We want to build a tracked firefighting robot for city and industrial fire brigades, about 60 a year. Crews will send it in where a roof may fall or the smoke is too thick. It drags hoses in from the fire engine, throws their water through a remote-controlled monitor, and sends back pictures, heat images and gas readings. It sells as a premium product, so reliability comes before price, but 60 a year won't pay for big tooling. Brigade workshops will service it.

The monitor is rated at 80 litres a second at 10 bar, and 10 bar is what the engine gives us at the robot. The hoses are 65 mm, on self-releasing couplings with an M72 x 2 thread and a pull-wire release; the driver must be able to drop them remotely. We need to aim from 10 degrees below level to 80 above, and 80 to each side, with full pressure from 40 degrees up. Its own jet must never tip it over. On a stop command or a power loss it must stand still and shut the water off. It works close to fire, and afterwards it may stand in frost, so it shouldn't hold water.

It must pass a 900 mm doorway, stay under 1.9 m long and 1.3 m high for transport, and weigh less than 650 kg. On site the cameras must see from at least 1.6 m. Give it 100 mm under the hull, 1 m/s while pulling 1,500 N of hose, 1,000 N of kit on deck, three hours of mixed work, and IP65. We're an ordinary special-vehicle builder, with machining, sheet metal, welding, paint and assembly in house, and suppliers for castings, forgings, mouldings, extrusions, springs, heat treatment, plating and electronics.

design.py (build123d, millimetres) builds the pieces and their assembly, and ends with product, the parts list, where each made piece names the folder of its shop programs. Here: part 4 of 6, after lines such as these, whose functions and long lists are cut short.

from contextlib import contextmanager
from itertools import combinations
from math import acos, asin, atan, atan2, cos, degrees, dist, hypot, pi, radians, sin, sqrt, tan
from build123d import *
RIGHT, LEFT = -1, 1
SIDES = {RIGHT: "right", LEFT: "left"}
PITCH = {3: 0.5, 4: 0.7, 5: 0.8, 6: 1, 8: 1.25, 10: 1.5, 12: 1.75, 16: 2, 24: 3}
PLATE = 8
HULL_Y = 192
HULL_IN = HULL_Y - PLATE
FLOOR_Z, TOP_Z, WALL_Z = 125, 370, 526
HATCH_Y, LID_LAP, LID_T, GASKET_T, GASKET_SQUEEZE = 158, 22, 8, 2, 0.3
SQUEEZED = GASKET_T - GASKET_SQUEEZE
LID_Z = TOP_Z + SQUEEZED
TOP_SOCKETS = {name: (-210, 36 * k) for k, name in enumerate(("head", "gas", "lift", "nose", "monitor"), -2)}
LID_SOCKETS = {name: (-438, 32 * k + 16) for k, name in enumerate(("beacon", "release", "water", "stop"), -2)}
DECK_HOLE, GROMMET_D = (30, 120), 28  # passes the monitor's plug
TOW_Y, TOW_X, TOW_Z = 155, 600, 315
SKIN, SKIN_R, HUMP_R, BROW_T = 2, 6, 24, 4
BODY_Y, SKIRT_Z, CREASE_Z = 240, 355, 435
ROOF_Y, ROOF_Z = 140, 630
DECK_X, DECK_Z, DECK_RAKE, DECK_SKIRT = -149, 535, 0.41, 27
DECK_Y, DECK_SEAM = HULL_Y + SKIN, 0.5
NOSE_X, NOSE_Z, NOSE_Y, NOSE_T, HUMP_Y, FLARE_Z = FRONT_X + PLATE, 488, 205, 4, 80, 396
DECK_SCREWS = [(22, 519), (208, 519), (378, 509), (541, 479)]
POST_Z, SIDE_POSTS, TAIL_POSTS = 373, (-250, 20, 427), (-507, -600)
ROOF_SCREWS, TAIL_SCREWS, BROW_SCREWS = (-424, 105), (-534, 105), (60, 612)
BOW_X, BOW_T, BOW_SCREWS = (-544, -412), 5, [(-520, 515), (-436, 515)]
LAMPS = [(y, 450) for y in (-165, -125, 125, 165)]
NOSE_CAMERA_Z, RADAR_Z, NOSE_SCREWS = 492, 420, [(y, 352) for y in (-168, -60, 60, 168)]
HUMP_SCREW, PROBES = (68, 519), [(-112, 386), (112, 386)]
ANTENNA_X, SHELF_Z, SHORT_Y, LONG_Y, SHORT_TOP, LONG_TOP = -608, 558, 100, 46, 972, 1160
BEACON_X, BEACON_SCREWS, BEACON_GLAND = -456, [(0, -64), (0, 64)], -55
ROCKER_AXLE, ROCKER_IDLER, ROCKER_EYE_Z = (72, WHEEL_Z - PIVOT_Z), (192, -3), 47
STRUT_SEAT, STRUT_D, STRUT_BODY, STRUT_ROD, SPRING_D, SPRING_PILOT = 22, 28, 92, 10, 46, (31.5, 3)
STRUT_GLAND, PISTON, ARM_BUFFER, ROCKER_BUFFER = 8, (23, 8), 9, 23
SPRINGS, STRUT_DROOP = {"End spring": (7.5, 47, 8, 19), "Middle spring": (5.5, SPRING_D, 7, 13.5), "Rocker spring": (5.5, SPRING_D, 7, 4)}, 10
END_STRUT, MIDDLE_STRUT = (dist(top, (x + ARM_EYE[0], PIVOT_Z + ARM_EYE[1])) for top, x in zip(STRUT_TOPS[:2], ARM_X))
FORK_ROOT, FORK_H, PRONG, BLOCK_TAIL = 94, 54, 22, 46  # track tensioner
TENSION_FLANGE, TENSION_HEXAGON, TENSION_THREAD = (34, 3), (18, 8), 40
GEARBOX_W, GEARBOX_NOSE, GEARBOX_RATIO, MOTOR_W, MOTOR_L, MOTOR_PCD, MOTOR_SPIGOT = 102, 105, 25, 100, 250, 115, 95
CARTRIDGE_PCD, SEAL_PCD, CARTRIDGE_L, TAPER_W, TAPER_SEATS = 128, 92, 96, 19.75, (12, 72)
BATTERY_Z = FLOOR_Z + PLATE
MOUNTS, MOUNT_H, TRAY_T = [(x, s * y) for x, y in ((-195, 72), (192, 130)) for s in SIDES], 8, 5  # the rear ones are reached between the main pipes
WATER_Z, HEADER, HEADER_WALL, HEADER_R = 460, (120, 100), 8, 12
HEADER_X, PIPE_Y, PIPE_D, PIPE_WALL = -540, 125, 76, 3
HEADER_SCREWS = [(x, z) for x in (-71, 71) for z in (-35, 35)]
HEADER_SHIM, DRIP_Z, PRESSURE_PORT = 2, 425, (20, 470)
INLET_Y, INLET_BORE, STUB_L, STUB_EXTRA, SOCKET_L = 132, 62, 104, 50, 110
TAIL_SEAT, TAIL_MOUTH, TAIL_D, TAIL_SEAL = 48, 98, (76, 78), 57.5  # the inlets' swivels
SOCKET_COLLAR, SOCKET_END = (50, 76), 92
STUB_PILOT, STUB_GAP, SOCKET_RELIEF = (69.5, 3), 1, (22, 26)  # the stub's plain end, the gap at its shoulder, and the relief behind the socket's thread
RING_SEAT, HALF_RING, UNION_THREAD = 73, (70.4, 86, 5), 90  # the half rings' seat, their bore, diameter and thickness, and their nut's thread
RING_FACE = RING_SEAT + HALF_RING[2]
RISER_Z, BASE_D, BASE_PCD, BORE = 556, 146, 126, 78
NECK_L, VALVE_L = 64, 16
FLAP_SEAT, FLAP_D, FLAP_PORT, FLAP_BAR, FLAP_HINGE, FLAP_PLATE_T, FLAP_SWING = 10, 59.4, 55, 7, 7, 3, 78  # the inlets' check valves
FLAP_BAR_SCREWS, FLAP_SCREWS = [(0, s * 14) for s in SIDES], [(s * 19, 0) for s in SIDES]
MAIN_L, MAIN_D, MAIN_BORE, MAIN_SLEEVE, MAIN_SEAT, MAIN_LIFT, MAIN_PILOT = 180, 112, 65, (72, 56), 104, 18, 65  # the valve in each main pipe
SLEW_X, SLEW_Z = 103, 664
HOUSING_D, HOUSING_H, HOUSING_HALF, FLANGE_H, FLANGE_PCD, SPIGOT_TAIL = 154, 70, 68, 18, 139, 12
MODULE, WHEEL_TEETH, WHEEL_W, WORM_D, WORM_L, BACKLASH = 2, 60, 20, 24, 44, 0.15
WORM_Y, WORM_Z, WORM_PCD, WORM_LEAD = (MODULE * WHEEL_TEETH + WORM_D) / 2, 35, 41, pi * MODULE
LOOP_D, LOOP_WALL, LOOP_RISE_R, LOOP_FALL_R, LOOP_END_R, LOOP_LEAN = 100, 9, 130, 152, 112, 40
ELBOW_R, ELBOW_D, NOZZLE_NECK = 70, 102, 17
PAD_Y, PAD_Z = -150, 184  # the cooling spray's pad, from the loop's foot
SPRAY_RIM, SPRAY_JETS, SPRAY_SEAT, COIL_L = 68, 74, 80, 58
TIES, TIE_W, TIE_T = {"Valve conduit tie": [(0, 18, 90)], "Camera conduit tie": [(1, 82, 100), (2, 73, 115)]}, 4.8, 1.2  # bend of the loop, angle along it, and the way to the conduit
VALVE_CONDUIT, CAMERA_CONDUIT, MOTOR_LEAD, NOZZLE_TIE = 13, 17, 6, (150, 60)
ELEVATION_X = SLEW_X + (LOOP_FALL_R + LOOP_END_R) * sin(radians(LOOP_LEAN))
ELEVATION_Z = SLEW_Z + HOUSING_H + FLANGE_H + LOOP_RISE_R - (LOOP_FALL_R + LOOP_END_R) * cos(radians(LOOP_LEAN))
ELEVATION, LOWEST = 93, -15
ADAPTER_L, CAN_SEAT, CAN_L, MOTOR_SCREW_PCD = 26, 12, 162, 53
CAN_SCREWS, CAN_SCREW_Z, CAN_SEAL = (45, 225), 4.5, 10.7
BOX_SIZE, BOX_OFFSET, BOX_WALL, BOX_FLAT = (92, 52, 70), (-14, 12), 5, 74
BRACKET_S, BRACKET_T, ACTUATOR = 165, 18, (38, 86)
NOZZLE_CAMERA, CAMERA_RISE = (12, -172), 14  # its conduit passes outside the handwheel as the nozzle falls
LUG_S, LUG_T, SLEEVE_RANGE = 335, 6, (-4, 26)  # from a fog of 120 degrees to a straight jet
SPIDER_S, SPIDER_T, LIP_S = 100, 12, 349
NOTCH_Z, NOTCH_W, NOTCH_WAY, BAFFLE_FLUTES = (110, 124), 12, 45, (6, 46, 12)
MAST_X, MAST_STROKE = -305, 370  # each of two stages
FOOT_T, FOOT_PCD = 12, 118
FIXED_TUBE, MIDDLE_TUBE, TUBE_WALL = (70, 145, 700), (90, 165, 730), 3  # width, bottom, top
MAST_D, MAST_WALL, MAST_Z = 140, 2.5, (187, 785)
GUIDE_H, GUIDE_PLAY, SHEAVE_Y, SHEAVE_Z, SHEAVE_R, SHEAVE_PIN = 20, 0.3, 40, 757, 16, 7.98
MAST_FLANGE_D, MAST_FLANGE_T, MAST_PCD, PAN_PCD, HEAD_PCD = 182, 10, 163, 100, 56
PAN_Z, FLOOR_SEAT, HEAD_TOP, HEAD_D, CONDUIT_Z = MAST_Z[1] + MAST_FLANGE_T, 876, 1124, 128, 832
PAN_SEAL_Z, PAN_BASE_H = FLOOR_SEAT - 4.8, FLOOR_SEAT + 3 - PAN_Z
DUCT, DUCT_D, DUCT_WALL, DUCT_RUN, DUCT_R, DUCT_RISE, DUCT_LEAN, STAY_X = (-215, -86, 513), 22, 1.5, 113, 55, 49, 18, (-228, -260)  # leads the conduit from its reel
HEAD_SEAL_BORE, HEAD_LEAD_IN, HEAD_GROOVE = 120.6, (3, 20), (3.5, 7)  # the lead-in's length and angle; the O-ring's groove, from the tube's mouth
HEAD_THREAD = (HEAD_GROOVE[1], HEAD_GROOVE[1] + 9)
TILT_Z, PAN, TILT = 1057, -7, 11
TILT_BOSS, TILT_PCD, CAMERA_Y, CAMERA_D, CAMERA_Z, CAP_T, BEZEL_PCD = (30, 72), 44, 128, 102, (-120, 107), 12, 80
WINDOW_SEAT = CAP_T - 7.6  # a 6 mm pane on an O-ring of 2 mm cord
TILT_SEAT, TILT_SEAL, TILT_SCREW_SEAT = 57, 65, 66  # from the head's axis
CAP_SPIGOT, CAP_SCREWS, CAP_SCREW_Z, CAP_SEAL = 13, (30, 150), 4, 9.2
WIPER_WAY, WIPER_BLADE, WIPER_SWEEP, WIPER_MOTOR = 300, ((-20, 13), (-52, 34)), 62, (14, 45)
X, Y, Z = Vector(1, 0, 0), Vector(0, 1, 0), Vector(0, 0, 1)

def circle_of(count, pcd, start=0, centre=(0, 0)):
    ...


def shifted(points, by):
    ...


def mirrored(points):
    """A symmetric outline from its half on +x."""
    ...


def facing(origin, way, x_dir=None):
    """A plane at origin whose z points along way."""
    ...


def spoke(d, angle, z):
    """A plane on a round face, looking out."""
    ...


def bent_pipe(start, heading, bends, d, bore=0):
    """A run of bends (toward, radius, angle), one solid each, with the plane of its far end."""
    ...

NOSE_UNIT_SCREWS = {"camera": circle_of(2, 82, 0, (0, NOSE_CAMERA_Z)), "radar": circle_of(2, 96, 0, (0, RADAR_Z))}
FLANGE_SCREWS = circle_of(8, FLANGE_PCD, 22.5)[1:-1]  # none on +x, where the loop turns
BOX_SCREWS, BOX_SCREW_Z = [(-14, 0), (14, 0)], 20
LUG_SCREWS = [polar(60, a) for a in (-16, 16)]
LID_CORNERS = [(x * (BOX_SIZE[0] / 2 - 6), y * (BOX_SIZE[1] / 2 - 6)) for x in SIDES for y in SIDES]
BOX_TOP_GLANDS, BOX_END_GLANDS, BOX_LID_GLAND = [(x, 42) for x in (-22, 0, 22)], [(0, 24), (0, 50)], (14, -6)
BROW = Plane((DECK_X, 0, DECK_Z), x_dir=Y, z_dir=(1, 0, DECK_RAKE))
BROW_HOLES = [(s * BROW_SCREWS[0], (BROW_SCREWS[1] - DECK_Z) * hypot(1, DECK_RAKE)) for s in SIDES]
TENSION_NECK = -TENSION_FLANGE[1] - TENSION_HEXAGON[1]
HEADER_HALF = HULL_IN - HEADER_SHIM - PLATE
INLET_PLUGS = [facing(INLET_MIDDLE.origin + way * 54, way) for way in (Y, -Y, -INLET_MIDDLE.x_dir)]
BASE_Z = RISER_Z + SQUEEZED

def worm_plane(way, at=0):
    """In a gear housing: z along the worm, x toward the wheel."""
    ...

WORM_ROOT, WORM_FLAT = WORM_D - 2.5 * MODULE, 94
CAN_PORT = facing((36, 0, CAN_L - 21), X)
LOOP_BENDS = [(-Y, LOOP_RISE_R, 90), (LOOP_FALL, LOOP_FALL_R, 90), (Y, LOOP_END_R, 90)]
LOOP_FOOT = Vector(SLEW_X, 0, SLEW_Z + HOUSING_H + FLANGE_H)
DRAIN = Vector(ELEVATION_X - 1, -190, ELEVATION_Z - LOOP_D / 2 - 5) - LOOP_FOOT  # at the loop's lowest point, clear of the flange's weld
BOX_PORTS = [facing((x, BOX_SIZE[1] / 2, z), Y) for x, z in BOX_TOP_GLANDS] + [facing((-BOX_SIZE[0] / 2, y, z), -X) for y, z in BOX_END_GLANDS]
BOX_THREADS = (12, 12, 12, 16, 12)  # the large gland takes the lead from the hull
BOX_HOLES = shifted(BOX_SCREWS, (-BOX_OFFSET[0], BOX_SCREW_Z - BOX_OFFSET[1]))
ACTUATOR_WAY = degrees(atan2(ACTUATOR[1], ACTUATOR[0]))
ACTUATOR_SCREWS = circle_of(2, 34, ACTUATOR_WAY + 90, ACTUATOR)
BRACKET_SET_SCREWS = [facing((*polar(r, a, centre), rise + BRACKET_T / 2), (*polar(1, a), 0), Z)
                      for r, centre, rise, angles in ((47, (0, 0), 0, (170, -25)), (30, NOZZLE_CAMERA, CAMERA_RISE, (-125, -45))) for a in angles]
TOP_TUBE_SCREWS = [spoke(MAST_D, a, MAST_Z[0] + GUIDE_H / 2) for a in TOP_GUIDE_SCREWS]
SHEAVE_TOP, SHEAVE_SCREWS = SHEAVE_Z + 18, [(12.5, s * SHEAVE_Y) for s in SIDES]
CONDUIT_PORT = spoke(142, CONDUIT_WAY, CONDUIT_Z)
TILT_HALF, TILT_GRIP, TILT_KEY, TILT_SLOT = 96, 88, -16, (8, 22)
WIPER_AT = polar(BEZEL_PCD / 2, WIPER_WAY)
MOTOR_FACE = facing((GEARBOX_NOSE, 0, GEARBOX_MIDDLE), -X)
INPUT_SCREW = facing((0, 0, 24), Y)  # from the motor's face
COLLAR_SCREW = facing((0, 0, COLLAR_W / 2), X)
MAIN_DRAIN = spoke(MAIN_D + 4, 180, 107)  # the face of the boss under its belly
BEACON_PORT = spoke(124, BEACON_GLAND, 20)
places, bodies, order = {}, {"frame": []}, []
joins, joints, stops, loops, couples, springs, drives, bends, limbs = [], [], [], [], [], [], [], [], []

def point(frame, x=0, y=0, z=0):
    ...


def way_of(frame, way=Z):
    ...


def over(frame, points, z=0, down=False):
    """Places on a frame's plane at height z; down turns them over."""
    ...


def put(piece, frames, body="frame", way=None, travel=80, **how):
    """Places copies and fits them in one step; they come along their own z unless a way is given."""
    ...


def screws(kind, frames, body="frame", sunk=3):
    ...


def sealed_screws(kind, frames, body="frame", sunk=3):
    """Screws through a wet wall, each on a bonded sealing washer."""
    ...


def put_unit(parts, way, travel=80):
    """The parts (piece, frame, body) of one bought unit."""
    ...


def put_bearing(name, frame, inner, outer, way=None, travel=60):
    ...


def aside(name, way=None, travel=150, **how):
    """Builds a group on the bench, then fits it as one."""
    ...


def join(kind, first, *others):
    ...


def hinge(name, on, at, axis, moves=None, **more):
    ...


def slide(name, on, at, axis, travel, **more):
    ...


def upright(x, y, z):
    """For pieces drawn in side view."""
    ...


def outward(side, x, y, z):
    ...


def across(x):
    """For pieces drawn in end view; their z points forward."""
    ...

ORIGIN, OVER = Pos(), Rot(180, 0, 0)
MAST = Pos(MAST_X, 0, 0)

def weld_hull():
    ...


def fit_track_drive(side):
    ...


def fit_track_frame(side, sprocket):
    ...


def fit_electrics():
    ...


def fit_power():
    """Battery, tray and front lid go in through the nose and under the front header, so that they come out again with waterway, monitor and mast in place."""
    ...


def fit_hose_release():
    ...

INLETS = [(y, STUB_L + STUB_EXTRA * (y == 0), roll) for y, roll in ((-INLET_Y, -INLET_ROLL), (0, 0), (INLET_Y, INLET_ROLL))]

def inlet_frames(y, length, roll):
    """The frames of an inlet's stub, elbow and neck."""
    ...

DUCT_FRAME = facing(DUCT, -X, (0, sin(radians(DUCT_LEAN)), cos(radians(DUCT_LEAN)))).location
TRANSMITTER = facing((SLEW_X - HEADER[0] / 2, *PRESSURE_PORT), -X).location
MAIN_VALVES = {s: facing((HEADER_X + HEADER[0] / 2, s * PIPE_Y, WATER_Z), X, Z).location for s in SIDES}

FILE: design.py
def fit_main_valve(side):
    """Worked by the water itself: it holds its outlet at the pressure that its pilot's current sets, whatever the pump gives, and its spring shuts it in 2 s when that current fails."""
    name, frame = f"{SIDES[side]} main valve", MAIN_VALVES[side]
    valve, sleeve = put_unit([("Main valve", frame, "frame"), ("Main valve sleeve", frame * Pos(0, 0, MAIN_SEAT - MAIN_SLEEVE[1]), name)], X)
    slide(name, "frame", point(frame, z=MAIN_SEAT), -X, (0, MAIN_LIFT), holds_by="load")
    stops.extend({"joint": name, "at": at, "between": [sleeve, valve]} for at in (0, MAIN_LIFT))
    pipe = put("Main pipe", frame * Pos(0, 0, MAIN_L))
    join("weld", valve, pipe)
    return valve, pipe


def fit_manifold():
    with aside("manifold", path=[[175, 0, 0], [0, 0, 250]]):
        rear = put("Rear header", Pos(HEADER_X, 0, WATER_Z))
        valves, pipes = zip(*map(fit_main_valve, SIDES))
        front = put("Front header", Pos(SLEW_X, 0, WATER_Z), way=X)
        for header, x, branches in ((rear, HEADER_X, valves), (front, SLEW_X, pipes)):
            join("weld", header, *branches, *[put("Header end", upright(x, s * (HEADER_HALF + PLATE / 2), WATER_Z), way=Y * s) for s in SIDES])
        join("weld", front, put("Riser", Pos(SLEW_X, 0, WATER_Z + HEADER[1] / 2)))
        join("weld", rear, *[put("Outer stub" if inlet[0] else "Middle stub", inlet_frames(*inlet)[0]) for inlet in INLETS])
        put("Drip valve", [MAIN_VALVES[s] * MAIN_DRAIN.location for s in SIDES], travel=20)
    for s in SIDES:
        put("Header shim", [upright(x, s * (HULL_IN - HEADER_SHIM / 2), WATER_Z) for x in (HEADER_X, SLEW_X)], way=Z, travel=130)
        screws("Button screw M8x20", [outward(s, x, HULL_Y, z) for centre in (HEADER_X, SLEW_X) for x, z in shifted(HEADER_SCREWS, (centre, WATER_Z))])
        put("Drip valve", [outward(s, x, HEADER_HALF + PLATE, DRIP_Z) for x in (HEADER_X, SLEW_X)], travel=20)
    put("Pressure transmitter", TRANSMITTER, path=[[-40, 0, 0], [0, 0, 200]])
    put("Cable plug", over(Pos(0, 0, TOP_Z), [at for name, at in TOP_SOCKETS.items() if name != "lift"]) + over(Pos(0, 0, LID_Z + LID_T), LID_SOCKETS.values()), travel=15)
    with aside("duct", Z):
        join("weld", put("Conduit duct", DUCT_FRAME), *put("Duct stay", [across(x) * Pos(*DUCT[1:], 0) for x in STAY_X]))
    screws("Button screw M6x16", [outward(RIGHT, x, HULL_Y, DUCT[2]) for x in STAY_X])


def fit_check_valve(name, frame):
    seat = frame * Pos(0, 0, FLAP_SEAT) * OVER
    back = seat * Pos(0, 0, GASKET_T)
    with aside(name, X):
        put("Check valve", frame)
        with aside(f"{name} flaps", X):
            flap = put("Valve flap", seat)
            plates = put("Flap plate", [back * Rot(0, 0, 90 - 90 * s) for s in SIDES])
            heads = screws("Button screw M4x6", over(seat, FLAP_SCREWS, down=True))
        put("Flap bar", back)
        screws("Button screw M3x10", over(back, FLAP_BAR_SCREWS, FLAP_PLATE_T))
    for k, (s, plate, head) in enumerate(zip(SIDES, plates, heads), 1):
        x0, x1 = sorted((s * FLAP_HINGE, s * FLAP_D))
        limbs.append({"name": f"{name} flap {k}", "of": flap, "box": [[x0, -FLAP_D, -1], [x1, FLAP_D, GASKET_T + 1]], "at": point(seat, s * FLAP_HINGE, 0, GASKET_T / 2), "axis": way_of(seat, Y * -s),
                      "range": [0, FLAP_SWING], "with": [plate, head]})


def fit_inlets():
    """The three sockets are screwed on first; the elbows then plug straight in."""
    sockets, shells = [inlet_frames(*inlet)[1] * Pos(0, 0, -SOCKET_L) for inlet in INLETS], []
    for k, socket in enumerate(sockets):
        with aside(f"inlet socket {k + 1}", -X, 40):
            shells.append(put("Inlet socket", socket))
            put("Valve O-ring", socket * Pos(0, 0, 28 + VALVE_L - 0.7), way=X)
            fit_check_valve(f"check valve {k + 1}", socket * Pos(0, 0, 28))
            put("Valve O-ring", socket * Pos(0, 0, 28.7), way=X)
    for k, (inlet, socket, shell) in enumerate(zip(INLETS, sockets, shells)):
        body, (_, elbow, neck) = f"inlet {k + 1}", inlet_frames(*inlet)
        with aside(body, -X, 60):
            join("weld", put("Inlet elbow", elbow, body), put("Inlet tail", socket, body, X), put("Inlet neck", neck, body))
            put("Union nut", socket, way=X)
            for s in SIDES:
                half = socket * Pos(0, 0, RING_FACE - HALF_RING[2]) * Rot(0, 0, 90 - 90 * s)
                put("Half ring", half, way=way_of(half, X))
            seal = put("Tail O-ring", socket * Pos(0, 0, TAIL_SEAL), body, in_place="opened")
            for plane in INLET_PLUGS:
                put("Brass plug", elbow * plane.location, body, travel=15)
        put("Inlet gasket", neck * Pos(0, 0, NECK_L - GASKET_SQUEEZE / 2), body, travel=10)
        put("Hose coupling", neck * Pos(0, 0, NECK_L - 28), body, travel=40)
        hinge(body, "frame", point(socket), X, slack=True, holds_by=[seal, shell])


def radial(x, y, z):
    return facing((x, y, z), (x, y, 0), Z).location


def fit_mast():
    """The lift's lead is long enough to be plugged in through the roof before the mast is lowered."""
    middle, top = "mast middle", "mast top"
    put("Cable plug", Pos(*TOP_SOCKETS["lift"], TOP_Z), path=[[0, 0, 120], [MAST_X - TOP_SOCKETS["lift"][0], 0, 0], [0, 0, 300]])
    with aside("mast", Z, 520):
        foot = put("Mast foot", MAST * Pos(0, 0, BATTERY_Z))
        join("weld", foot, put("Fixed tube", MAST))
        case, plunger = put_unit([("Lift cylinder case", MAST * Pos(0, 0, FIXED_TUBE[1]), "frame"), ("Lift cylinder rod", MAST * Pos(0, 0, MIDDLE_TUBE[2] - 15), middle)], Z, 600)
        screws("Cap screw M12x30", MAST * Pos(0, 0, BATTERY_Z) * OVER)
        with aside("middle stage", Z, 600):
            put("Middle tube", MAST, middle)
            put("Middle guide", MAST, middle, -Z)
            for s in SIDES:
                screws("Button screw M4x8", MAST * radial(s * MIDDLE_TUBE[0] / 2, 0, MIDDLE_TUBE[1] + GUIDE_H / 2), middle)
        with aside("fixed guide", Z):
            put("Fixed guide", MAST)
            put("Rope terminal", over(MAST, [(0, s * (SHEAVE_Y - SHEAVE_R)) for s in SIDES], FIXED_TUBE[2] + 12))
        for s in SIDES:
            screws("Button screw M4x12", MAST * radial(s * FIXED_TUBE[0] / 2, 0, FIXED_TUBE[2] - 8))
        with aside("top guide", Z, 600):
            put("Top guide", MAST, top)
            put("Rope terminal", over(MAST, [(0, s * (SHEAVE_Y + SHEAVE_R)) for s in SIDES], MAST_Z[0] + GUIDE_H), top)
        with aside("sheave block", Z):
            put("Sheave block", MAST, middle)
            put("Sheave", [MAST * facing((0, s * SHEAVE_Y, SHEAVE_Z), X).location for s in SIDES], middle, Z)
            put("Sheave pin", [MAST * facing((-20, s * SHEAVE_Y, SHEAVE_Z), X).location for s in SIDES], middle)
            screws("Set screw M6x8", over(MAST, SHEAVE_SCREWS, SHEAVE_Z + SHEAVE_PIN / 2 + 8), middle, 10)
        for s in SIDES:
            screws("Button screw M4x12", MAST * radial(s * MIDDLE_TUBE[0] / 2, 0, MIDDLE_TUBE[2] - 8), middle)
        screws("Cap screw M10x45", MAST * Pos(0, 0, MIDDLE_TUBE[2] + 10), middle)
        with aside("top stage", Z, 650):
            join("weld", put("Top tube", MAST, top), put("Mast flange", MAST * Pos(0, 0, MAST_Z[1]), top))
        for plane in TOP_TUBE_SCREWS:
            screws("Button screw M4x12", MAST * plane.location, top)
    screws("Button screw M8x20", over(MAST, circle_of(4, FOOT_PCD, 45), FLOOR_Z, down=True))
    slide(middle, "frame", point(MAST, z=FIXED_TUBE[2]), Z, (0, MAST_STROKE))
    slide(top, middle, point(MAST, z=MIDDLE_TUBE[2]), Z, (0, MAST_STROKE))
    couples.append({"follows": top, "drive": middle, "ratio": 1, "cable": True})
    drives.append({"joint": middle, "by": [case, plunger], "rated": 1500, "peak": 2000, "speed": 10, "brake": True})


HEAD = MAST * Rot(0, 0, PAN)
CRADLE = HEAD * Pos(0, 0, TILT_Z) * Rot(0, -TILT, 0)
CAMERAS = {s: CRADLE * facing((0, s * CAMERA_Y, 0), X).location for s in SIDES}


def fit_head():
    top, pan, tilt = "mast top", "head pan", "head tilt"
    flange = MAST * Pos(0, 0, PAN_Z)
    pan_motor = put_unit([("Pan actuator case", flange, top), ("Pan actuator output", HEAD * Pos(0, 0, PAN_Z), pan)], Z)
    screws("Cap screw M5x16", over(flange, circle_of(4, PAN_PCD, 45), 8), top)
    with aside("pan base", Z):
        join("weld", put("Pan flange", flange, top), put("Pan sleeve", MAST, top))
    screws("Button screw M6x16", over(flange, circle_of(6, MAST_PCD, 30), PLATE), top)
    put("Conduit union", MAST * CONDUIT_PORT.location, top, travel=15)
    axle = {s: HEAD * facing((0, 0, TILT_Z), Y * s).location for s in SIDES}
    with aside("head body", Z):
        tube = put("Head tube", HEAD, pan)
        bosses = [put(boss, axle[s], pan) for s, boss in zip(SIDES, ("Drive boss", "Tilt boss"))]
        join("weld", tube, *bosses, put("Head floor", HEAD, pan, -Z))
        put("Pan seal", HEAD * Pos(0, 0, PAN_SEAL_Z), pan, in_place="opened")
    screws("Cap screw M5x25", over(HEAD, circle_of(6, HEAD_PCD), FLOOR_SEAT + 18), pan)
    shaft, left = CRADLE * facing((0, 0, 0), Y).location, way_of(HEAD, Y)
    tilt_motor = put_unit([("Tilt gearmotor case", axle[RIGHT], pan), ("Tilt gearmotor output", shaft, tilt)], Z, 230)
    sealed_screws("Cap screw M4x45", over(axle[RIGHT], circle_of(4, TILT_PCD, 45), TILT_SCREW_SEAT), pan, 10)
    with aside("tilt shaft", left, 200):
        put("Tilt shaft", shaft, tilt)
        put("Tilt key", shaft * facing((7, 0, TILT_KEY), X, Z).location, tilt)
    for s, boss in zip(SIDES, bosses):
        put_bearing("Tilt bearing", axle[s] * Pos(0, 0, TILT_SEAT), tilt, pan)
        join("press", boss, put("Tilt seal", axle[s] * Pos(0, 0, TILT_SEAL), pan, travel=40))
    for s, camera in CAMERAS.items():
        saddle, front, rear = CRADLE * facing((0, 0, 0), Y * s).location, camera * Pos(0, 0, CAMERA_Z[1]), camera * Pos(0, 0, CAMERA_Z[0]) * OVER
        with aside(f"{SIDES[s]} housing", way_of(saddle)):
            tube = put("Camera tube", camera * Rot(0, 0, 90 + 90 * s), tilt)
            join("weld", tube, put("Camera saddle", saddle, tilt, way_of(saddle, -Z)), put("Sunshade", camera, tilt, way_of(camera, Y)))
        screws("Set screw M6x8", saddle * facing((17, 0, TILT_GRIP), X).location, tilt)
        with aside(f"{SIDES[s]} camera", way_of(rear), 260):
            put("Rear cap", rear, tilt)
            put("Cap O-ring", rear * Pos(0, 0, -CAP_SEAL), tilt, in_place="opened")
            put("Zoom camera" if s == RIGHT else "Thermal camera", camera, tilt)
            sealed_screws("Cap screw M4x16", over(rear, BOX_SCREWS, CAP_T), tilt)
        with aside(f"{SIDES[s]} front cap", way_of(front)):
            put("Wiper cap" if s == RIGHT else "Front cap", front, tilt)
            put("Cap O-ring", front * Pos(0, 0, -CAP_SEAL), tilt, in_place="opened")
            if s == RIGHT:
                behind = front * Pos(*WIPER_AT, -CAP_SPIGOT)
                wiper_motor = put_unit([("Wiper motor case", behind, tilt), ("Wiper motor spindle", behind, "wiper")], way_of(front, -Z), 45)
        for angle in CAP_SCREWS:
            screws("Button screw M3x8", [camera * spoke(CAMERA_D, -angle, z).location for z in (CAMERA_Z[0] + CAP_SCREW_Z, CAMERA_Z[1] - CAP_SCREW_Z)], tilt)
        put("Window O-ring", front * Pos(0, 0, WINDOW_SEAT + 0.8), tilt, travel=12)
        put("Glass window" if s == RIGHT else "Germanium window", front * Pos(0, 0, CAP_T - 6), tilt)
        put("Bezel" if s == RIGHT else "Grille", front * Pos(0, 0, CAP_T), tilt)
        screws("Button screw M3x8", over(front, circle_of(6, BEZEL_PCD)[:5 if s == RIGHT else 6], CAP_T + 3), tilt)
        if s == RIGHT:
            hub = front * Pos(*WIPER_AT, CAP_T + 3)
            join("press", wiper_motor[1], put_unit([("Wiper", hub, "wiper"), ("Wiper blade", hub, "wiper")], way_of(hub), 15)[0])
            hinge("wiper", tilt, point(hub), way_of(hub), range=[-WIPER_SWEEP, 0])
            drives.append({"joint": "wiper", "by": wiper_motor, "rated": 0.3, "peak": 0.5, "speed": 90})
    with aside("head cap", Z):
        put("Head cap", HEAD * Pos(0, 0, HEAD_TOP), pan)
        put("Head O-ring", HEAD * Pos(0, 0, HEAD_TOP - sum(HEAD_GROOVE) / 2), pan, in_place="opened")
    hinge(pan, top, point(flange), Z, range=[-175 - PAN, 175 - PAN])
    hinge(tilt, pan, point(CRADLE), way_of(HEAD, -Y), range=[-90 - TILT, 90 - TILT])
    drives.extend({"joint": joint, "by": by, "rated": 10, "peak": 17, "speed": speed, "brake": True} for joint, by, speed in ((pan, pan_motor, 30), (tilt, tilt_motor, 20)))


NOSE = across(NOSE_X)
BEACON = Pos(BEACON_X, 0, ROOF_Z)


def fit_tail_cover():
    put("Tower bow", ORIGIN, travel=160)
    for s in SIDES:
        screws("Button screw M6x12", [outward(s, x, HULL_Y + BOW_T, z) for x, z in BOW_SCREWS])
    put("Tail cover", ORIGIN, travel=300)
    for s in SIDES:
        screws("Button screw M5x10", [outward(s, x, BODY_Y, POST_Z) for x in TAIL_POSTS])
    screws("Button screw M5x8", over(ORIGIN, [(TAIL_SCREWS[0], s * TAIL_SCREWS[1]) for s in SIDES], ROOF_Z))


def fit_covers():
    """The side covers go in over the tracks, and all their screws lie clear of them."""
    for s, name in SIDES.items():
        with aside(f"{name} cover", path=[[0, s * 12, 0], [0, 0, 105], [0, s * 260, 0]]):
            join("weld", put(f"{name.capitalize()} side cover", ORIGIN), put("Nose gusset", Pos(0, 0, FLARE_Z + 2 - BROW_T / 2) * Rot(90 - 90 * s, 0, 0), way=X),
                 put("Brow frame", BROW.location * Pos(0, 0, -SKIN - BROW_T / 2) * Rot(0, 90 - 90 * s, 0), way=Y * -s))
    for s in SIDES:
        screws("Button screw M5x10", [outward(s, x, BODY_Y, POST_Z) for x in SIDE_POSTS])
    screws("Button screw M5x8", over(ORIGIN, [(ROOF_SCREWS[0], s * ROOF_SCREWS[1]) for s in SIDES], ROOF_Z))
    put_unit([("Beacon base", BEACON, "frame"), ("Beacon lens", BEACON * Pos(0, 0, 72), "frame"), ("Beacon cage", BEACON * Pos(0, 0, 72), "frame"), ("Beacon gland", BEACON * BEACON_PORT.location, "frame")], Z, 30)
    screws("Cap screw M5x14", over(BEACON, BEACON_SCREWS, 7))
    for s, name in SIDES.items():
        body, frame = f"{name} shackle", upright(TOW_X, s * TOW_Y, TOW_Z) * Rot(0, 90 + 90 * s, 0)
        put("Shackle bow", frame, body, -Z)
        put("Shackle pin", frame * Pos(0, 0, 20), body)
        hinge(body, "frame", point(frame), Y, slack=True)


def fit_deck():
    """Deck and nose go on last, round the monitor."""
    put("Right deck", ORIGIN, path=[[0, 0, 8], [0, -260, 0]])
    with aside("left deck", path=[[0, 0, 8], [0, 260, 0]]):
        put("Left deck", ORIGIN)
        put("Grommet", Pos(*DECK_HOLE, DECK_Z), travel=10)
    with aside("hood", X, 290):
        join("weld", put("Hump", ORIGIN), *[put(f"{name.capitalize()} wing", ORIGIN) for name in SIDES.values()], put("Deck lap", Pos(0, 0, DECK_Z - SKIN), way=-Z),
             *put("Nose tab", [NOSE, NOSE * Pos(0, 0, -BROW_T) * Rot(0, 180, 0)], way=X))
    for s in SIDES:
        screws("Button screw M5x10", [outward(s, x, DECK_Y, z) for x, z in DECK_SCREWS])
    screws("Button screw M4x6", over(BROW, BROW_HOLES))
    with aside("nose", X):
        put("Nose plate", NOSE)
        put("Lamp", over(NOSE, LAMPS, NOSE_T))
        put("Thin nut M20", over(NOSE, LAMPS, down=True), travel=30)
        put("Temperature probe", over(NOSE, PROBES, NOSE_T))
        for unit, z, key in (("Nose camera", NOSE_CAMERA_Z, "camera"), ("Obstacle radar", RADAR_Z, "radar")):
            put_unit([(unit, NOSE * Pos(0, z, 0), "frame"), (f"{unit} window", NOSE * Pos(0, z, NOSE_T + 3), "frame")], -X)
            screws("Button screw M4x12", over(NOSE, NOSE_UNIT_SCREWS[key], NOSE_T))
    screws("Button screw M6x12", over(NOSE, NOSE_SCREWS, NOSE_T))
    screws("Button screw M5x8", over(NOSE, mirrored([HUMP_SCREW]), NOSE_T))


SLEW = Pos(SLEW_X, 0, SLEW_Z)
ELEVATOR = facing((ELEVATION_X, -ELBOW_R - SPIGOT_TAIL, ELEVATION_Z), -Y, -X).location
OUTLET = Pos(ELEVATION_X, 0, ELEVATION_Z) * Rot(0, 90 - ELEVATION, 0)
NOZZLE = OUTLET * Pos(0, 0, NOZZLE_NECK)
BOX = SLEW * facing((BOX_OFFSET[0], -BOX_FLAT, BOX_OFFSET[1]), -Y).location
BOX_LID = BOX * Pos(0, 0, BOX_SIZE[2] + SQUEEZED)
VALVE = Pos(LOOP_FOOT) * Pos(0, PAD_Y, PAD_Z)
LEAD_TIE = NOZZLE * Pos(0, 0, NOZZLE_TIE[1]) * Rot(0, 0, NOZZLE_TIE[0])
CANS = {"slew": SLEW * worm_plane(-1, HOUSING_HALF + CAN_SEAT).location * Rot(0, 0, -90), "elevation": ELEVATOR * worm_plane(1, HOUSING_HALF + CAN_SEAT).location * Rot(0, 0, 90)}


def tie_frame(bend, angle, way):
    """A place along the loop; z runs with the pipe, and x points to the conduit."""
    start = bent_pipe(LOOP_FOOT, Z, LOOP_BENDS[:bend], LOOP_D)[1]
    (inward, radius, _), heading = LOOP_BENDS[bend], start.z_dir
    out = heading * sin(radians(angle)) - inward * cos(radians(angle))
    return facing(start.origin + (inward + out) * radius, heading * cos(radians(angle)) + inward * sin(radians(angle)), -out).location * Rot(0, 0, way)


def fit_swivel(frame, inner, outer):
    """Housing, bearings, wheel and seal go over a spigot that is already there."""
    housing = put("Gear housing", frame, outer, travel=100)
    join("press", housing, put_bearing("Swivel bearing", frame * Pos(0, 0, 8), inner, outer, travel=90)[1])
    put("Wheel key", frame * facing((46.5, 0, WORM_Z), X, Z).location, inner, path=[[4.5 * v for v in way_of(frame, X)], [70 * v for v in way_of(frame)]])
    wheel = put("Worm wheel", frame * Pos(0, 0, WORM_Z), inner)
    join("press", housing, put_bearing("Swivel bearing", frame * Pos(0, 0, 49), inner, outer)[1])
    put("Circlip", frame * Pos(0, 0, 62), inner, travel=30)
    put("Swivel O-ring", frame * Pos(0, 0, 78.3), inner, in_place="opened")
    return wheel


def fit_worm(joint, frame, way, wheel, knob):
    body, axis = f"{joint} worm", frame * worm_plane(way).location
    worm = put("Worm", axis, body, travel=110, lead=WORM_LEAD, at=point(axis))
    ends = [axis * Pos(0, 0, HOUSING_HALF), axis * Pos(0, 0, -HOUSING_HALF) * OVER]
    for end in ends:
        join("press", worm, put_bearing("Worm bearing", end * Pos(0, 0, -12), body, "slew")[0])
    put("Worm shim", ends[0], "slew")
    cap = put("Worm cap", ends[0], "slew")
    join("press", cap, put("Worm seal", ends[0] * Pos(0, 0, 9), "slew", travel=40))
    screws("Cap screw M4x16", over(ends[0], circle_of(4, WORM_PCD, 45), 8), "slew")
    put(knob, axis * Pos(0, 0, WORM_FLAT - 10), body, travel=30)
    screws("Set screw M6x8", axis * facing((13, 0, WORM_FLAT), X).location, body)
    put("Motor adapter", ends[1], "slew")
    screws("Cap screw M4x30", over(ends[1], circle_of(4, WORM_PCD, 45), 20), "slew", 12)
    face = ends[1] * Pos(0, 0, ADAPTER_L)
    motor = put_unit([("Gearmotor case", face, "slew"), ("Gearmotor shaft", face, body)], way_of(face), 35)
    screws("Cap screw M4x12", over(face, circle_of(4, MOTOR_SCREW_PCD), 5), "slew", 135)
    put("Can O-ring", CANS[joint] * Pos(0, 0, CAN_SEAL), "slew", in_place="opened")
    put("Motor can", CANS[joint], "slew", travel=150)
    for angle in CAN_SCREWS:
        screws("Button screw M4x10", CANS[joint] * spoke(78, angle, CAN_SCREW_Z).location, "slew")
    put("Gland M12", CANS[joint] * CAN_PORT.location, "slew", travel=10)
    hinge(body, "slew", point(axis), way_of(axis))
    couples.append({"follows": body, "drive": joint, "ratio": -WHEEL_TEETH, "between": [worm, wheel]})
    drives.append({"joint": joint, "by": motor, "rated": 125, "peak": 145, "speed": 10, "brake": True})

def fit_monitor():
    put("Base gasket", Pos(SLEW_X, 0, RISER_Z))
    with aside("monitor base", Z):
        join("weld", put("Monitor base", Pos(SLEW_X, 0, BASE_Z)), put("Spigot", SLEW))
    screws("Cap screw M8x25", over(Pos(SLEW_X, 0, BASE_Z), circle_of(8, BASE_PCD, 22.5), 12))
    fit_worm("slew", SLEW, 1, fit_swivel(SLEW, "frame", "slew"), "Slew knob")
    flanges = [SLEW * Pos(0, 0, HOUSING_H) * Rot(0, 0, -90), ELEVATOR * Pos(0, 0, HOUSING_H) * Rot(0, 0, -45)]
    with aside("loop", Z, 250):
        loop = put("Monitor loop", Pos(LOOP_FOOT), "slew")
        join("weld", loop, *[put("Loop flange", frame, "slew", way_of(frame, -Z), 20) for frame in flanges])
        put("Drip valve", Pos(LOOP_FOOT + DRAIN) * OVER, "slew", travel=20)
        with aside("elevation joint", Y):
            elbow, adapter = put("Outlet elbow", OUTLET, "elevation"), put("Nozzle adapter", NOZZLE, "elevation")
            join("weld", elbow, adapter, put("Spigot", ELEVATOR, "elevation"))
            fit_worm("elevation", ELEVATOR, -1, fit_swivel(ELEVATOR, "elevation", "slew"), "Handwheel")
        screws("Cap screw M6x20", over(flanges[1], FLANGE_SCREWS, 11), "slew")
    screws("Cap screw M6x20", over(flanges[0], FLANGE_SCREWS, 11), "slew")
    put("Junction box", BOX, "slew", -X, 120)
    sealed_screws("Cap screw M5x12", over(BOX, BOX_HOLES, BOX_WALL), "slew", BOX_SIZE[2])
    put("Junction gasket", BOX * Pos(0, 0, BOX_SIZE[2]), "slew", travel=20)
    put("Junction lid", BOX_LID, "slew")
    screws("Button screw M4x12", over(BOX_LID, LID_CORNERS, 4), "slew")
    for port, thread in zip(BOX_PORTS, BOX_THREADS):
        put(f"Gland M{thread}", BOX * port.location, "slew", travel=10)
    put("Conduit fitting", BOX_LID * Pos(*BOX_LID_GLAND, 4), "slew", travel=10)
    fit_nozzle()
    coil = VALVE * facing((40, 0, 48), X).location
    put_unit([("Spray valve", VALVE, "slew"), ("Spray valve coil", coil, "slew"), ("Spray valve nut", coil * Pos(0, 0, COIL_L), "slew")], Z)
    put("Spray head", VALVE * Pos(0, 0, 82), "slew")
    put("Spray cap", VALVE * Pos(0, 0, 82), "slew", travel=30)
    for piece, stations in TIES.items():
        join("tie", loop, *put(piece, [tie_frame(*station) for station in stations], "slew", in_place="tied"))
    join("tie", adapter, put("Nozzle tie", LEAD_TIE, "elevation", in_place="tied"))
    hinge("slew", "frame", point(SLEW), Z, range=[-90, 90])
    # The jet kicks with 360 N a bar, 680 mm above the ground; the robot's weight holds 1230 N m against rearing and 1800 against rolling over.
    # The main valves keep the kick under 80% of these, whatever the pump gives: the controller sets them, by the nozzle's angle and its own lean, to 3.3 bar fully down, 4 level, 6.2 at 20 degrees and 10 from 32.
    # These are the full pressures, which the driver may release only on kinds of rough ground that have held in grip tests; the controller starts with lower ones, set by the same tests.
    # It lowers the pressure first, and the nozzle only once the transmitter confirms it. A surge then needs no move of the monitor, and the stop button or a loss of power shuts the water off.
    hinge("elevation", "slew", point(ELEVATOR), -Y, range=[LOWEST - ELEVATION, 0])


BRACKET = NOZZLE * Pos(0, 0, BRACKET_S)
AIMING_CAMERA = BRACKET * Pos(*NOZZLE_CAMERA, CAMERA_RISE)


def fit_nozzle():
    body, sleeve, up, turn = "elevation", "spray sleeve", way_of(NOZZLE), Rot(0, 0, ACTUATOR_WAY)
    put("Nozzle gasket", NOZZLE * Pos(0, 0, 80 - GASKET_SQUEEZE / 2), body, travel=30)
    with aside("nozzle", up, 60):
        put("Nozzle body", NOZZLE * Rot(0, 0, NOTCH_WAY), body)
        with aside("stem", way_of(NOZZLE, -Z), 300):
            put("Baffle stem", NOZZLE * Pos(0, 0, LIP_S + 21), body)
            put("Nut M12", NOZZLE * Pos(0, 0, SPIDER_S + SPIDER_T), body, way_of(NOZZLE, -Z))
            put("Spider", NOZZLE * Pos(0, 0, SPIDER_S), body, way_of(NOZZLE, -Z))
            put("Nut M12", NOZZLE * Pos(0, 0, SPIDER_S) * OVER, body)
        put("Thin nut M12", NOZZLE * Pos(0, 0, LIP_S - 6), body)
        put("Baffle", NOZZLE, body)
    with aside("bracket", up, 250):
        put("Nozzle bracket", BRACKET, body)
        case = BRACKET * Pos(*ACTUATOR, BRACKET_T) * turn
        actuator = put_unit([("Sleeve actuator case", case, body), ("Sleeve actuator rod", NOZZLE * Pos(*ACTUATOR, LUG_S), sleeve)], up)
        screws("Cap screw M5x25", over(BRACKET, ACTUATOR_SCREWS, down=True), body)
        put("Nozzle camera", AIMING_CAMERA, body)
    for plane in BRACKET_SET_SCREWS:
        screws("Set screw M6x8", BRACKET * plane.location * Pos(0, 0, 8), body)
    put("Sleeve O-ring", NOZZLE * Pos(0, 0, 302.3), body, in_place="opened")
    lug = NOZZLE * Pos(0, 0, LUG_S) * turn
    with aside("sleeve", up, 200):
        put("Spray sleeve", NOZZLE * turn, sleeve)
        put("Sleeve lug", lug, sleeve, way_of(NOZZLE, -Z), 140)
        screws("Cap screw M4x14", over(lug, LUG_SCREWS, down=True), sleeve)
    screws("Button screw M6x16", NOZZLE * Pos(*ACTUATOR, LUG_S + LUG_T), sleeve)
    slide(sleeve, body, point(lug), up, SLEEVE_RANGE)
    drives.append({"joint": sleeve, "by": actuator, "rated": 500, "peak": 700, "speed": 6, "brake": True})


# Sealant goes on threads that pass a wet wall and under seal covers, worm caps, motor adapters and the pan flange; other screws without a lock nut get thread locker.
# Every lead that leaves the hull has a plug there. Mast, monitor and covers come off with the tracks on.
# The battery is charged in place and overloads are reset at the isolator. With nose, deck and reel off, the front lid slides out forward, and tray and battery follow it; only a track drive needs the manifold off.
def assemble():
    weld_hull()
    sprockets = {side: fit_track_drive(side) for side in SIDES}
    fit_electrics()
    fit_hose_release()
    fit_manifold()
    fit_power()
    fit_tail_cover()
    for side in SIDES:
        fit_track_frame(side, sprockets[side])
    fit_covers()
    fit_inlets()
    fit_monitor()
    fit_mast()
    fit_head()
    fit_deck()
    for piece, y in (("Short antenna", SHORT_Y), ("Long antenna", LONG_Y)):
        put(piece, over(ORIGIN, [(ANTENNA_X, s * y) for s in SIDES], SHELF_Z), travel=60)


def copies(piece, shape):
    return [shape.moved(location) for location in places[piece]]


def male(d, pitch, z0, z1):
    return [{"male": True, "d": d, "pitch": pitch, "from": [0, 0, z0], "to": [0, 0, z1]}]


def female(d, pitch, z0, z1):
    return [{**male(d, pitch, z0, z1)[0], "male": False}]


def tapped_in(points, d, z0, z1, on=Plane.XY, pitch=None):
    return [{"male": False, "d": d, "pitch": pitch or PITCH[d], "from": point(on, x, y, z0), "to": point(on, x, y, z1)} for x, y in points]


def stub_thread(length, piloted=True):
    return male(72, 2, length - 24, length - STUB_PILOT[1] * piloted)


def made(folder, material, finish, threads=None):
    return {"folder": folder, "material": material, "finish": finish, **({"threads": threads} if threads else {})}


def bought(name, finish, material, grams, threads=None):
    return {"bought": name, "finish": finish, "material": material, "grams": grams, **({"threads": threads} if threads else {})}


STEEL, SHEET, STAINLESS, BRONZE = "mild steel S235", "steel DC01", "stainless steel 304", "phosphor bronze"
ALLOY, SHEET_ALLOY, CAST_ALLOY, EPDM = "aluminium 6061-T6", "aluminium 5052-H32", "aluminium A356", "rubber EPDM"
RED, CRIMSON, BLACK, HARD_GREY, ANODISED = "#d8140f paint", "#c4202c paint", "#101114 paint", "#4a4a4e anodised aluminium", "#17181d anodised aluminium"
POLISHED, SATIN, BRIGHT, PLATED, RUBBER = "chrome", "stainless steel", "aluminium", "nickel", "black rubber"
REAR_SHOCK, MIDDLE_SHOCK, FRONT_SHOCK = (f"hydraulic shock absorber, {eyes:.1f} between eyes, with rebound stop, {buffer} mm bump buffer and body thread M28 x 1.5"
                                         for eyes, buffer in ((END_STRUT + STRUT_DROOP, ARM_BUFFER), (MIDDLE_STRUT + STRUT_DROOP, ARM_BUFFER), (END_STRUT, ROCKER_BUFFER)))
MAIN_VALVE = "axial pressure-reducing and shut-off valve, bore 65, 16 bar, three-piece with weld ends, spring-closed, with proportional pilot 24 V 8 W and drain boss M16 x 1.5 under the body"

PIECES = {
    "Hull floor": made("hull_floor", STEEL, BLACK),
    "Hull side": made("hull_side", STEEL, BLACK),
    "Front plate": made("front_plate", STEEL, BLACK),
    "Rear plate": made("rear_plate", STEEL, BLACK),
    "Top frame": made("top_frame", STEEL, BLACK),
    "Mast well": made("mast_well", STEEL, BLACK),
    "Standoff": made("standoff", STEEL, BLACK),
    "Cover post": made("cover_post", STEEL, BLACK),
    "Tow lug": made("tow_lug", STEEL, BLACK),
    "Antenna shelf": made("antenna_shelf", STEEL, BLACK),
    "Battery rail": made("battery_rail", STEEL, BLACK),
    "Battery stop": made("battery_stop", STEEL, BLACK),
    "Gearbox rail": made("gearbox_rail", STEEL, BLACK),
    "Front lid": made("front_lid", STEEL, BLACK),
    "Rear lid": made("rear_lid", STEEL, BLACK),
    "Front gasket": made("front_gasket", EPDM, RUBBER),
    "Rear gasket": made("rear_gasket", EPDM, RUBBER),
    "Service lid": made("service_lid", STEEL, BLACK),
    "Service gasket": made("service_gasket", EPDM, RUBBER),
    "Isolator gasket": made("isolator_gasket", EPDM, RUBBER),
    "Battery hold": made("battery_hold", STEEL, BLACK),
    "Battery post": made("battery_post", STEEL, "zinc steel", male(8, 1.25, -12, -2.5)),
    "Battery mat": made("battery_mat", EPDM, RUBBER),
    "Battery pad": made("battery_pad", "foam", RUBBER),
    "Battery liner": made("battery_liner", "foam", RUBBER),
    "Tray": made("tray", SHEET_ALLOY, "aluminium"),
    "Controller board": made("controller_board", "FR4", "green plastic"),
    "Right side cover": made("right_side_cover", SHEET, RED),
    "Left side cover": made("left_side_cover", SHEET, RED),
    "Brow frame": made("brow_frame", SHEET, RED),
    "Nose gusset": made("nose_gusset", SHEET, RED),
    "Tail cover": made("tail_cover", SHEET, BLACK),
    "Tower bow": made("tower_bow", STEEL, BLACK),
    "Right deck": made("right_deck", SHEET, BLACK),
    "Left deck": made("left_deck", SHEET, BLACK),
    "Hump": made("hump", SHEET, BLACK),
    "Deck lap": made("deck_lap", SHEET, BLACK),
    "Right wing": made("right_wing", SHEET, BLACK),
    "Left wing": made("left_wing", SHEET, BLACK),
    "Nose tab": made("nose_tab", SHEET, BLACK),
    "Nose plate": made("nose_plate", STEEL, BLACK),
    "Cartridge": made("cartridge", "steel C45", PLATED),
    "Seal cover": made("seal_cover", "steel C45", PLATED),
    "Bearing shim": made("bearing_shim", STAINLESS, SATIN),
    "Drive shaft": made("drive_shaft", "alloy steel 42CrMo4", "blackened steel"),
    "Hub spacer": made("hub_spacer", "alloy steel 42CrMo4", PLATED),
    "Hub washer": made("hub_washer", "alloy steel 42CrMo4", PLATED),
    "Sprocket hub": made("sprocket_hub", "structural steel S355", PLATED),
    "Sprocket": made("sprocket", "wear steel 450 HB", PLATED),
    "Side plate": made("side_plate", STAINLESS, SATIN),
    "Right beam": made("right_beam", STAINLESS, SATIN),
    "Left beam": made("left_beam", STAINLESS, SATIN),
    "Strut block": made("strut_block", STAINLESS, SATIN),
    "Swing arm": made("swing_arm", STAINLESS, SATIN),
    "Pivot barrel": made("pivot_barrel", STAINLESS, SATIN),
    "Wheel hub": made("wheel_hub", STAINLESS, SATIN),
    "Arm ear": made("arm_ear", STAINLESS, SATIN),
    "Rocker": made("rocker", STAINLESS, SATIN, tapped_in([(ROCKER_IDLER[1], 0)], 12, FORK_ROOT, FORK_ROOT - TENSION_THREAD + 2, Plane.YZ)),
    "Rocker ear": made("rocker_ear", STAINLESS, SATIN),
    "Idler block": made("idler_block", ALLOY, ANODISED),
    "Tension screw": made("tension_screw", "alloy steel 42CrMo4", PLATED, male(12, 1.75, TENSION_NECK - TENSION_THREAD, TENSION_NECK - 3)),
    "Carrier post": made("carrier_post", STAINLESS, SATIN),
    "Pivot pin": made("pivot_pin", "alloy steel 42CrMo4", PLATED),
    "Pivot bush": made("pivot_bush", BRONZE, "bronze"),
    "Pivot washer": made("pivot_washer", STAINLESS, SATIN),
    "Pivot cap": made("pivot_cap", ALLOY, BRIGHT),
    "Axle": made("axle", STAINLESS, SATIN),
    "Wheel disc": made("wheel_disc", ALLOY, BRIGHT),
    "Roller disc": made("roller_disc", ALLOY, BRIGHT),
    "Hub cap": made("hub_cap", ALLOY, BRIGHT),
    "Middle spring": made("middle_spring", "spring steel", BLACK),
    "End spring": made("end_spring", "spring steel", BLACK),
    "Rocker spring": made("rocker_spring", "spring steel", BLACK),
    "Rear header": made("rear_header", STAINLESS, SATIN),
    "Front header": made("front_header", STAINLESS, SATIN),
    "Header end": made("header_end", STAINLESS, SATIN),
    "Header shim": made("header_shim", STAINLESS, SATIN),
    "Main pipe": made("main_pipe", STAINLESS, SATIN),
    "Outer stub": made("outer_stub", STAINLESS, SATIN, stub_thread(STUB_L)),
    "Middle stub": made("middle_stub", STAINLESS, SATIN, stub_thread(STUB_L + STUB_EXTRA)),
    "Inlet neck": made("inlet_neck", ALLOY, HARD_GREY, stub_thread(NECK_L, piloted=False)),
    "Inlet socket": made("inlet_socket", ALLOY, HARD_GREY, female(72, 2, 0, SOCKET_RELIEF[0]) + female(UNION_THREAD, 1.5, RING_FACE + 2, SOCKET_END)),
    "Inlet tail": made("inlet_tail", ALLOY, HARD_GREY),
    "Union nut": made("union_nut", ALLOY, HARD_GREY, male(UNION_THREAD, 1.5, RING_FACE, SOCKET_END - 3)),
    "Half ring": made("half_ring", STAINLESS, SATIN),
    "Check valve": made("check_valve", STAINLESS, SATIN),
    "Valve flap": made("valve_flap", EPDM, RUBBER),
    "Flap plate": made("flap_plate", STAINLESS, SATIN),
    "Flap bar": made("flap_bar", STAINLESS, SATIN),
    "Inlet elbow": made("inlet_elbow", CAST_ALLOY, HARD_GREY),
    "Inlet gasket": made("inlet_gasket", EPDM, RUBBER),
    "Release yoke": made("release_yoke", STAINLESS, SATIN),
    "Riser": made("riser", STAINLESS, BLACK),
    "Base gasket": made("base_gasket", EPDM, RUBBER),
    "Monitor base": made("monitor_base", ALLOY, BLACK),
    "Spigot": made("spigot", ALLOY, CRIMSON),
    "Gear housing": made("gear_housing", ALLOY, CRIMSON),
    "Worm wheel": made("worm_wheel", BRONZE, "bronze"),
    "Worm": made("worm", "alloy steel 42CrMo4", "blackened steel"),
    "Worm cap": made("worm_cap", ALLOY, ANODISED),
    "Worm shim": made("worm_shim", STAINLESS, SATIN),
    "Handwheel": made("handwheel", ALLOY, ANODISED),
    "Slew knob": made("slew_knob", ALLOY, ANODISED),
    "Motor adapter": made("motor_adapter", ALLOY, CRIMSON),
    "Motor can": made("motor_can", ALLOY, CRIMSON),
    "Loop flange": made("loop_flange", ALLOY, CRIMSON),
    "Monitor loop": made("monitor_loop", CAST_ALLOY, CRIMSON),
    "Outlet elbow": made("outlet_elbow", CAST_ALLOY, CRIMSON),
    "Junction box": made("junction_box", ALLOY, CRIMSON),
    "Junction gasket": made("junction_gasket", EPDM, RUBBER),
    "Junction lid": made("junction_lid", SHEET_ALLOY, CRIMSON),
    "Spray head": made("spray_head", ALLOY, ANODISED, male(20, 1.5, -12, -3) + male(10, 1.5, SPRAY_SEAT + 3, SPRAY_SEAT + 12)),
    "Spray cap": made("spray_cap", ALLOY, ANODISED, female(10, 1.5, SPRAY_SEAT, SPRAY_SEAT + 15)),
    "Nozzle adapter": made("nozzle_adapter", ALLOY, CRIMSON, male(90, 2, 84, SPIDER_S)),
    "Nozzle gasket": made("nozzle_gasket", EPDM, RUBBER),
    "Nozzle body": made("nozzle_body", ALLOY, ANODISED, female(90, 2, 80 + SQUEEZED, SPIDER_S)),
    "Spider": made("spider", STAINLESS, SATIN),
    "Baffle": made("baffle", ALLOY, ANODISED, female(12, 1.75, LIP_S, LIP_S + 24)),
    "Spray sleeve": made("spray_sleeve", ALLOY, ANODISED),
    "Sleeve lug": made("sleeve_lug", STAINLESS, SATIN),
    "Nozzle bracket": made("nozzle_bracket", ALLOY, ANODISED),
    "Mast foot": made("mast_foot", STAINLESS, SATIN),
    "Fixed tube": made("fixed_tube", STAINLESS, SATIN),
    "Middle tube": made("middle_tube", STAINLESS, POLISHED),
    "Top tube": made("top_tube", STAINLESS, POLISHED),
    "Fixed guide": made("fixed_guide", ALLOY, ANODISED),
    "Middle guide": made("middle_guide", ALLOY, ANODISED),
    "Top guide": made("top_guide", ALLOY, ANODISED),
    "Sheave block": made("sheave_block", ALLOY, ANODISED),
    "Conduit duct": made("conduit_duct", STAINLESS, SATIN),
    "Duct stay": made("duct_stay", STAINLESS, SATIN),
    "Mast flange": made("mast_flange", STAINLESS, POLISHED),
    "Pan flange": made("pan_flange", STAINLESS, POLISHED),
    "Pan sleeve": made("pan_sleeve", STAINLESS, POLISHED),
    "Head floor": made("head_floor", STAINLESS, POLISHED),
    "Head tube": made("head_tube", STAINLESS, POLISHED, female(120, 2, HEAD_TOP - HEAD_THREAD[1], HEAD_TOP - HEAD_THREAD[0])),
    "Head cap": made("head_cap", STAINLESS, POLISHED, male(120, 2, -HEAD_THREAD[1], -HEAD_THREAD[0])),
    "Drive boss": made("drive_boss", STAINLESS, POLISHED),
    "Tilt boss": made("tilt_boss", STAINLESS, POLISHED),
    "Tilt shaft": made("tilt_shaft", STAINLESS, SATIN),
    "Camera saddle": made("camera_saddle", STAINLESS, POLISHED),
    "Camera tube": made("camera_tube", STAINLESS, POLISHED),
    "Rear cap": made("rear_cap", STAINLESS, POLISHED),
    "Front cap": made("front_cap", STAINLESS, POLISHED),
    "Wiper cap": made("wiper_cap", STAINLESS, POLISHED),
    "Bezel": made("bezel", STAINLESS, POLISHED),
    "Grille": made("grille", STAINLESS, POLISHED),
    "Sunshade": made("sunshade", STAINLESS, POLISHED),
    "Track": bought("rubber track 150 x 60, steel cord, flame retardant", "#55554f rubber", "rubber NR", 16500),
    "Rear strut barrel": bought(REAR_SHOCK, "black paint", "steel C45", 230, male(STRUT_D, 1.5, STRUT_SEAT - 6, STRUT_SEAT + 24)),
    "Rear strut rod": bought(REAR_SHOCK, POLISHED, "steel C45", 180),
    "Rear strut buffer": bought(REAR_SHOCK, RUBBER, "rubber NR", 5),
    "Middle strut barrel": bought(MIDDLE_SHOCK, "black paint", "steel C45", 230, male(STRUT_D, 1.5, STRUT_SEAT - 6, STRUT_SEAT + 24)),
    "Middle strut rod": bought(MIDDLE_SHOCK, POLISHED, "steel C45", 180),
    "Middle strut buffer": bought(MIDDLE_SHOCK, RUBBER, "rubber NR", 5),
    "Front strut barrel": bought(FRONT_SHOCK, "black paint", "steel C45", 230, male(STRUT_D, 1.5, STRUT_SEAT - 6, STRUT_SEAT + 24)),
    "Front strut rod": bought(FRONT_SHOCK, POLISHED, "steel C45", 180),
    "Front strut buffer": bought(FRONT_SHOCK, RUBBER, "rubber NR", 13),
    "Preload ring": bought("spring seat ring M28 x 1.5 for a shock absorber", ANODISED, "aluminium", 16, female(STRUT_D, 1.5, STRUT_SEAT - 5, STRUT_SEAT + SPRING_PILOT[1])),
    "Recoil spring": bought("die spring ISO 10243, medium load, 32 x 44, 158 N/mm", "black paint", "spring steel", 95),
    "Gearbox case": bought("right-angle gearbox 25:1, hollow output 35", "grey paint", "cast iron", 13500, tapped_in(circle_of(6, CARTRIDGE_PCD), 10, -PLATE, -PLATE - 17) + tapped_in(circle_of(4, MOTOR_PCD, 45), 8, 0, 17, MOTOR_FACE)),
    "Gearbox input": bought("right-angle gearbox 25:1, hollow output 35", "steel", "steel C45", 340, tapped_in([(0, 0)], 6, 9, 17, INPUT_SCREW)),
    "Gearbox output": bought("right-angle gearbox 25:1, hollow output 35", "steel", "steel C45", 1100),
    "Track motor case": bought("brushless servo motor 48 V 1.8 kW 3000 rpm with encoder and 10 N m spring brake", "black paint", "steel", 8500),
    "Track motor rotor": bought("brushless servo motor 48 V 1.8 kW 3000 rpm with encoder and 10 N m spring brake", "steel", "steel C45", 230),
    "Taper bearing inner ring": bought("taper roller bearing 30208", "steel", "bearing steel 100Cr6", 180),
    "Taper bearing outer ring": bought("taper roller bearing 30208", "steel", "bearing steel 100Cr6", 240),
    "Shaft seal": bought("double lip shaft seal 50 x 68 x 8", "black rubber", "rubber NBR", 20),
    "Worm seal": bought("lip shaft seal 12 x 22 x 5", "black rubber", "rubber NBR", 3),
    "Tilt seal": bought("lip shaft seal 24 x 32 x 7", "black rubber", "rubber FKM", 5),
    "Pan seal": bought("rotary seal with outer lip 121.5 x 126 x 3.4", "black rubber", "rubber FKM", 4),
    "Shaft collar": bought("shaft collar DIN 705 A 35", "steel", "steel C45", 180, tapped_in([(0, 0)], 8, 17, 28, COLLAR_SCREW)),
    "Sealing washer M4": bought("bonded sealing washer M4", "stainless steel", "stainless steel 304", 0.2),
    "Sealing washer M5": bought("bonded sealing washer M5", "stainless steel", "stainless steel 304", 0.4),
    "Sealing washer M10": bought("bonded sealing washer M10", "stainless steel", "stainless steel 304", 1.2),
    "Cable reel": bought("cased spring cable reel with slip ring, 2 m of armoured cable 16 mm", "black paint", "steel", 2800),
    "Sheave pin": bought("parallel pin ISO 2338 8 h8 x 40", "stainless steel", "stainless steel 304", 16),
    "Gearbox key": bought("parallel key DIN 6885 10 x 8 x 70", "steel", "steel C45", 43),
    "Sprocket key": bought("parallel key DIN 6885 10 x 8 x 45", "steel", "steel C45", 27),
    "Wheel key": bought("parallel key DIN 6885 6 x 6 x 22", "steel", "steel C45", 6),
    "Tilt key": bought("parallel key DIN 6885 5 x 5 x 20", "steel", "steel C45", 4),
    "Swivel bearing inner ring": bought("sealed four-point contact ball bearing 100 x 125 x 13", "steel", "bearing steel 100Cr6", 130),
    "Swivel bearing outer ring": bought("sealed four-point contact ball bearing 100 x 125 x 13", "steel", "bearing steel 100Cr6", 180),
    "Circlip": bought("circlip DIN 471 100 x 3", "blackened steel", "spring steel", 50) | {"flexible": True},
    "Battery": bought("LiFePO4 battery module 48 V 50 Ah with protection board and thermistor", "#27476e paint", "steel", 23000),
    "Tray mount": bought("rubber bobbin mount 20 x 8, M6 studs", "black rubber", "steel", 18, male(6, 1, -6, 0) + male(6, 1, MOUNT_H, MOUNT_H + TRAY_T + 8)),
    "Servo drive": bought("servo drive 48 V 50 A, 100 A peak, CAN, with brake output", "aluminium", "aluminium", 800),
    "Contactor": bought("main contactor 48 V 200 A with precharge", "black plastic", "PA6", 430),
    "Main fuse": bought("fuse 150 A in holder", "black plastic", "PA6", 120),
    "Breaker block": bought("block of self-resetting breakers 58 V: 25 A with blocking diode, and 2 x 10 A", "black plastic", "PA6", 160),
    "Converter 24 V": bought("DC-DC converter 48 V to 24 V 15 A, short-circuit proof", "aluminium", "aluminium", 450),
    "Converter 12 V": bought("DC-DC converter 48 V to 12 V 10 A, short-circuit proof", "aluminium", "aluminium", 400),
    "Grommet": bought("slit rubber grommet for a 28 mm hole", "black rubber", "rubber EPDM", 5),
    "Board spacer": bought("spacer 3.2 x 6 x 8", "brass", "brass", 1.4),
    "Data radio": bought("data radio 433 MHz 12 V 6 W", "aluminium", "aluminium", 300),
    "Video radio": bought("video radio 350 MHz 12 V 15 W", "aluminium", "aluminium", 350),
    "Sensor hub": bought("twelve-port sensor and lamp hub 12 V 4 A, CAN", "black plastic", "PA6", 190),
    "Gas sensor": bought("six-channel gas, temperature and humidity sensor 12 V 3 W", "grey plastic", "ABS", 650),
    "Pressure transmitter": bought("pressure transmitter 0 to 16 bar, 12 V 0.3 W, M20 x 1.5", "stainless steel", "stainless steel 316", 220, male(20, 1.5, -12, 0)),
    "Temperature probe": bought("air temperature probe Pt100, M8", "stainless steel", "stainless steel 304", 15, male(8, 1.25, -12, 0)),
    "Release actuator case": bought("linear actuator 24 V 20 W 300 N, stroke 20, spring return", "black paint", "aluminium", 300),
    "Release actuator rod": bought("linear actuator 24 V 20 W 300 N, stroke 20, spring return", "stainless steel", "stainless steel 304", 50, female(6, 1, -15, 0)),
    "Sheath stop": bought("cable sheath stop M6", "stainless steel", "stainless steel 304", 9, male(6, 1, -PLATE, 0)),
    "Stop button": bought("emergency stop switch, two channels, 48 V 2 A", "red plastic", "PA6", 70, male(20, 1.5, -14, 0)),
    "Isolator": bought("panel-mount battery isolator switch 48 V with resettable 120 A breaker, two M8 studs", "red plastic", "PA6", 380),
    "Charge socket": bought("charging socket 58 V 20 A with cap", "black plastic", "PA6", 80, male(20, 1.5, -14, 0)),
    "Side ranger": bought("ultrasonic range sensor 12 V 0.5 W", "black plastic", "PA6", 35, male(16, 1.5, -14, 0)),
    "Lamp": bought("panel-mount LED headlamp 12 V 5 W, M20 x 1.5", "chrome", "aluminium", 45, male(20, 1.5, -14, 0)),
    "Nose camera": bought("nose camera 12 V 3 W", "chrome", "aluminium", 450, tapped_in(circle_of(2, 82), 4, 0, -10)),
    "Nose camera window": bought("nose camera 12 V 3 W", "#10141c plastic", "glass", 4),
    "Obstacle radar": bought("obstacle radar 12 V 2 W", "chrome", "aluminium", 250, tapped_in(circle_of(2, 96), 4, 0, -10)),
    "Obstacle radar window": bought("obstacle radar 12 V 2 W", "#10141c plastic", "PC", 3),
    "Short antenna": bought("glass-fibre rod antenna 433 MHz, type N", "black plastic", "glass fibre", 180, female(15.9, 1.06, 3, 14)),
    "Long antenna": bought("glass-fibre rod antenna 350 MHz, type N", "black plastic", "glass fibre", 250, female(15.9, 1.06, 3, 14)),
    "Antenna socket": bought("bulkhead socket type N, M16 x 1.5, with its lead", "nickel", "brass", 40, male(16, 1.5, -PLATE, 0) + male(15.9, 1.06, 3, 14)),
    "Beacon base": bought("flameproof sounder beacon 24 V 5 W", "#f0d20a paint", "aluminium", 900),
    "Beacon lens": bought("flameproof sounder beacon 24 V 5 W", "#e0322c plastic", "PC", 200),
    "Beacon cage": bought("flameproof sounder beacon 24 V 5 W", "white paint", "steel", 60),
    "Beacon gland": bought("flameproof sounder beacon 24 V 5 W", "black plastic", "PA6", 12),
    "Shackle bow": bought("shackle 12 mm, 1 t", "stainless steel", "stainless steel 316", 170, female(12, 1.75, -20, -8)),
    "Shackle pin": bought("shackle 12 mm, 1 t", "stainless steel", "stainless steel 316", 50, male(12, 1.75, -40, -28)),
    "Main valve": bought(MAIN_VALVE, SATIN, STAINLESS, 5000, tapped_in([(0, 0)], 16, 0, -PLATE, MAIN_DRAIN, 1.5)),
    "Main valve sleeve": bought(MAIN_VALVE, SATIN, STAINLESS, 380),
    "Drip valve": bought("automatic drip valve M16 x 1.5, shuts above 0.3 bar", "brass", "brass", 55, male(16, 1.5, -PLATE, 0)),
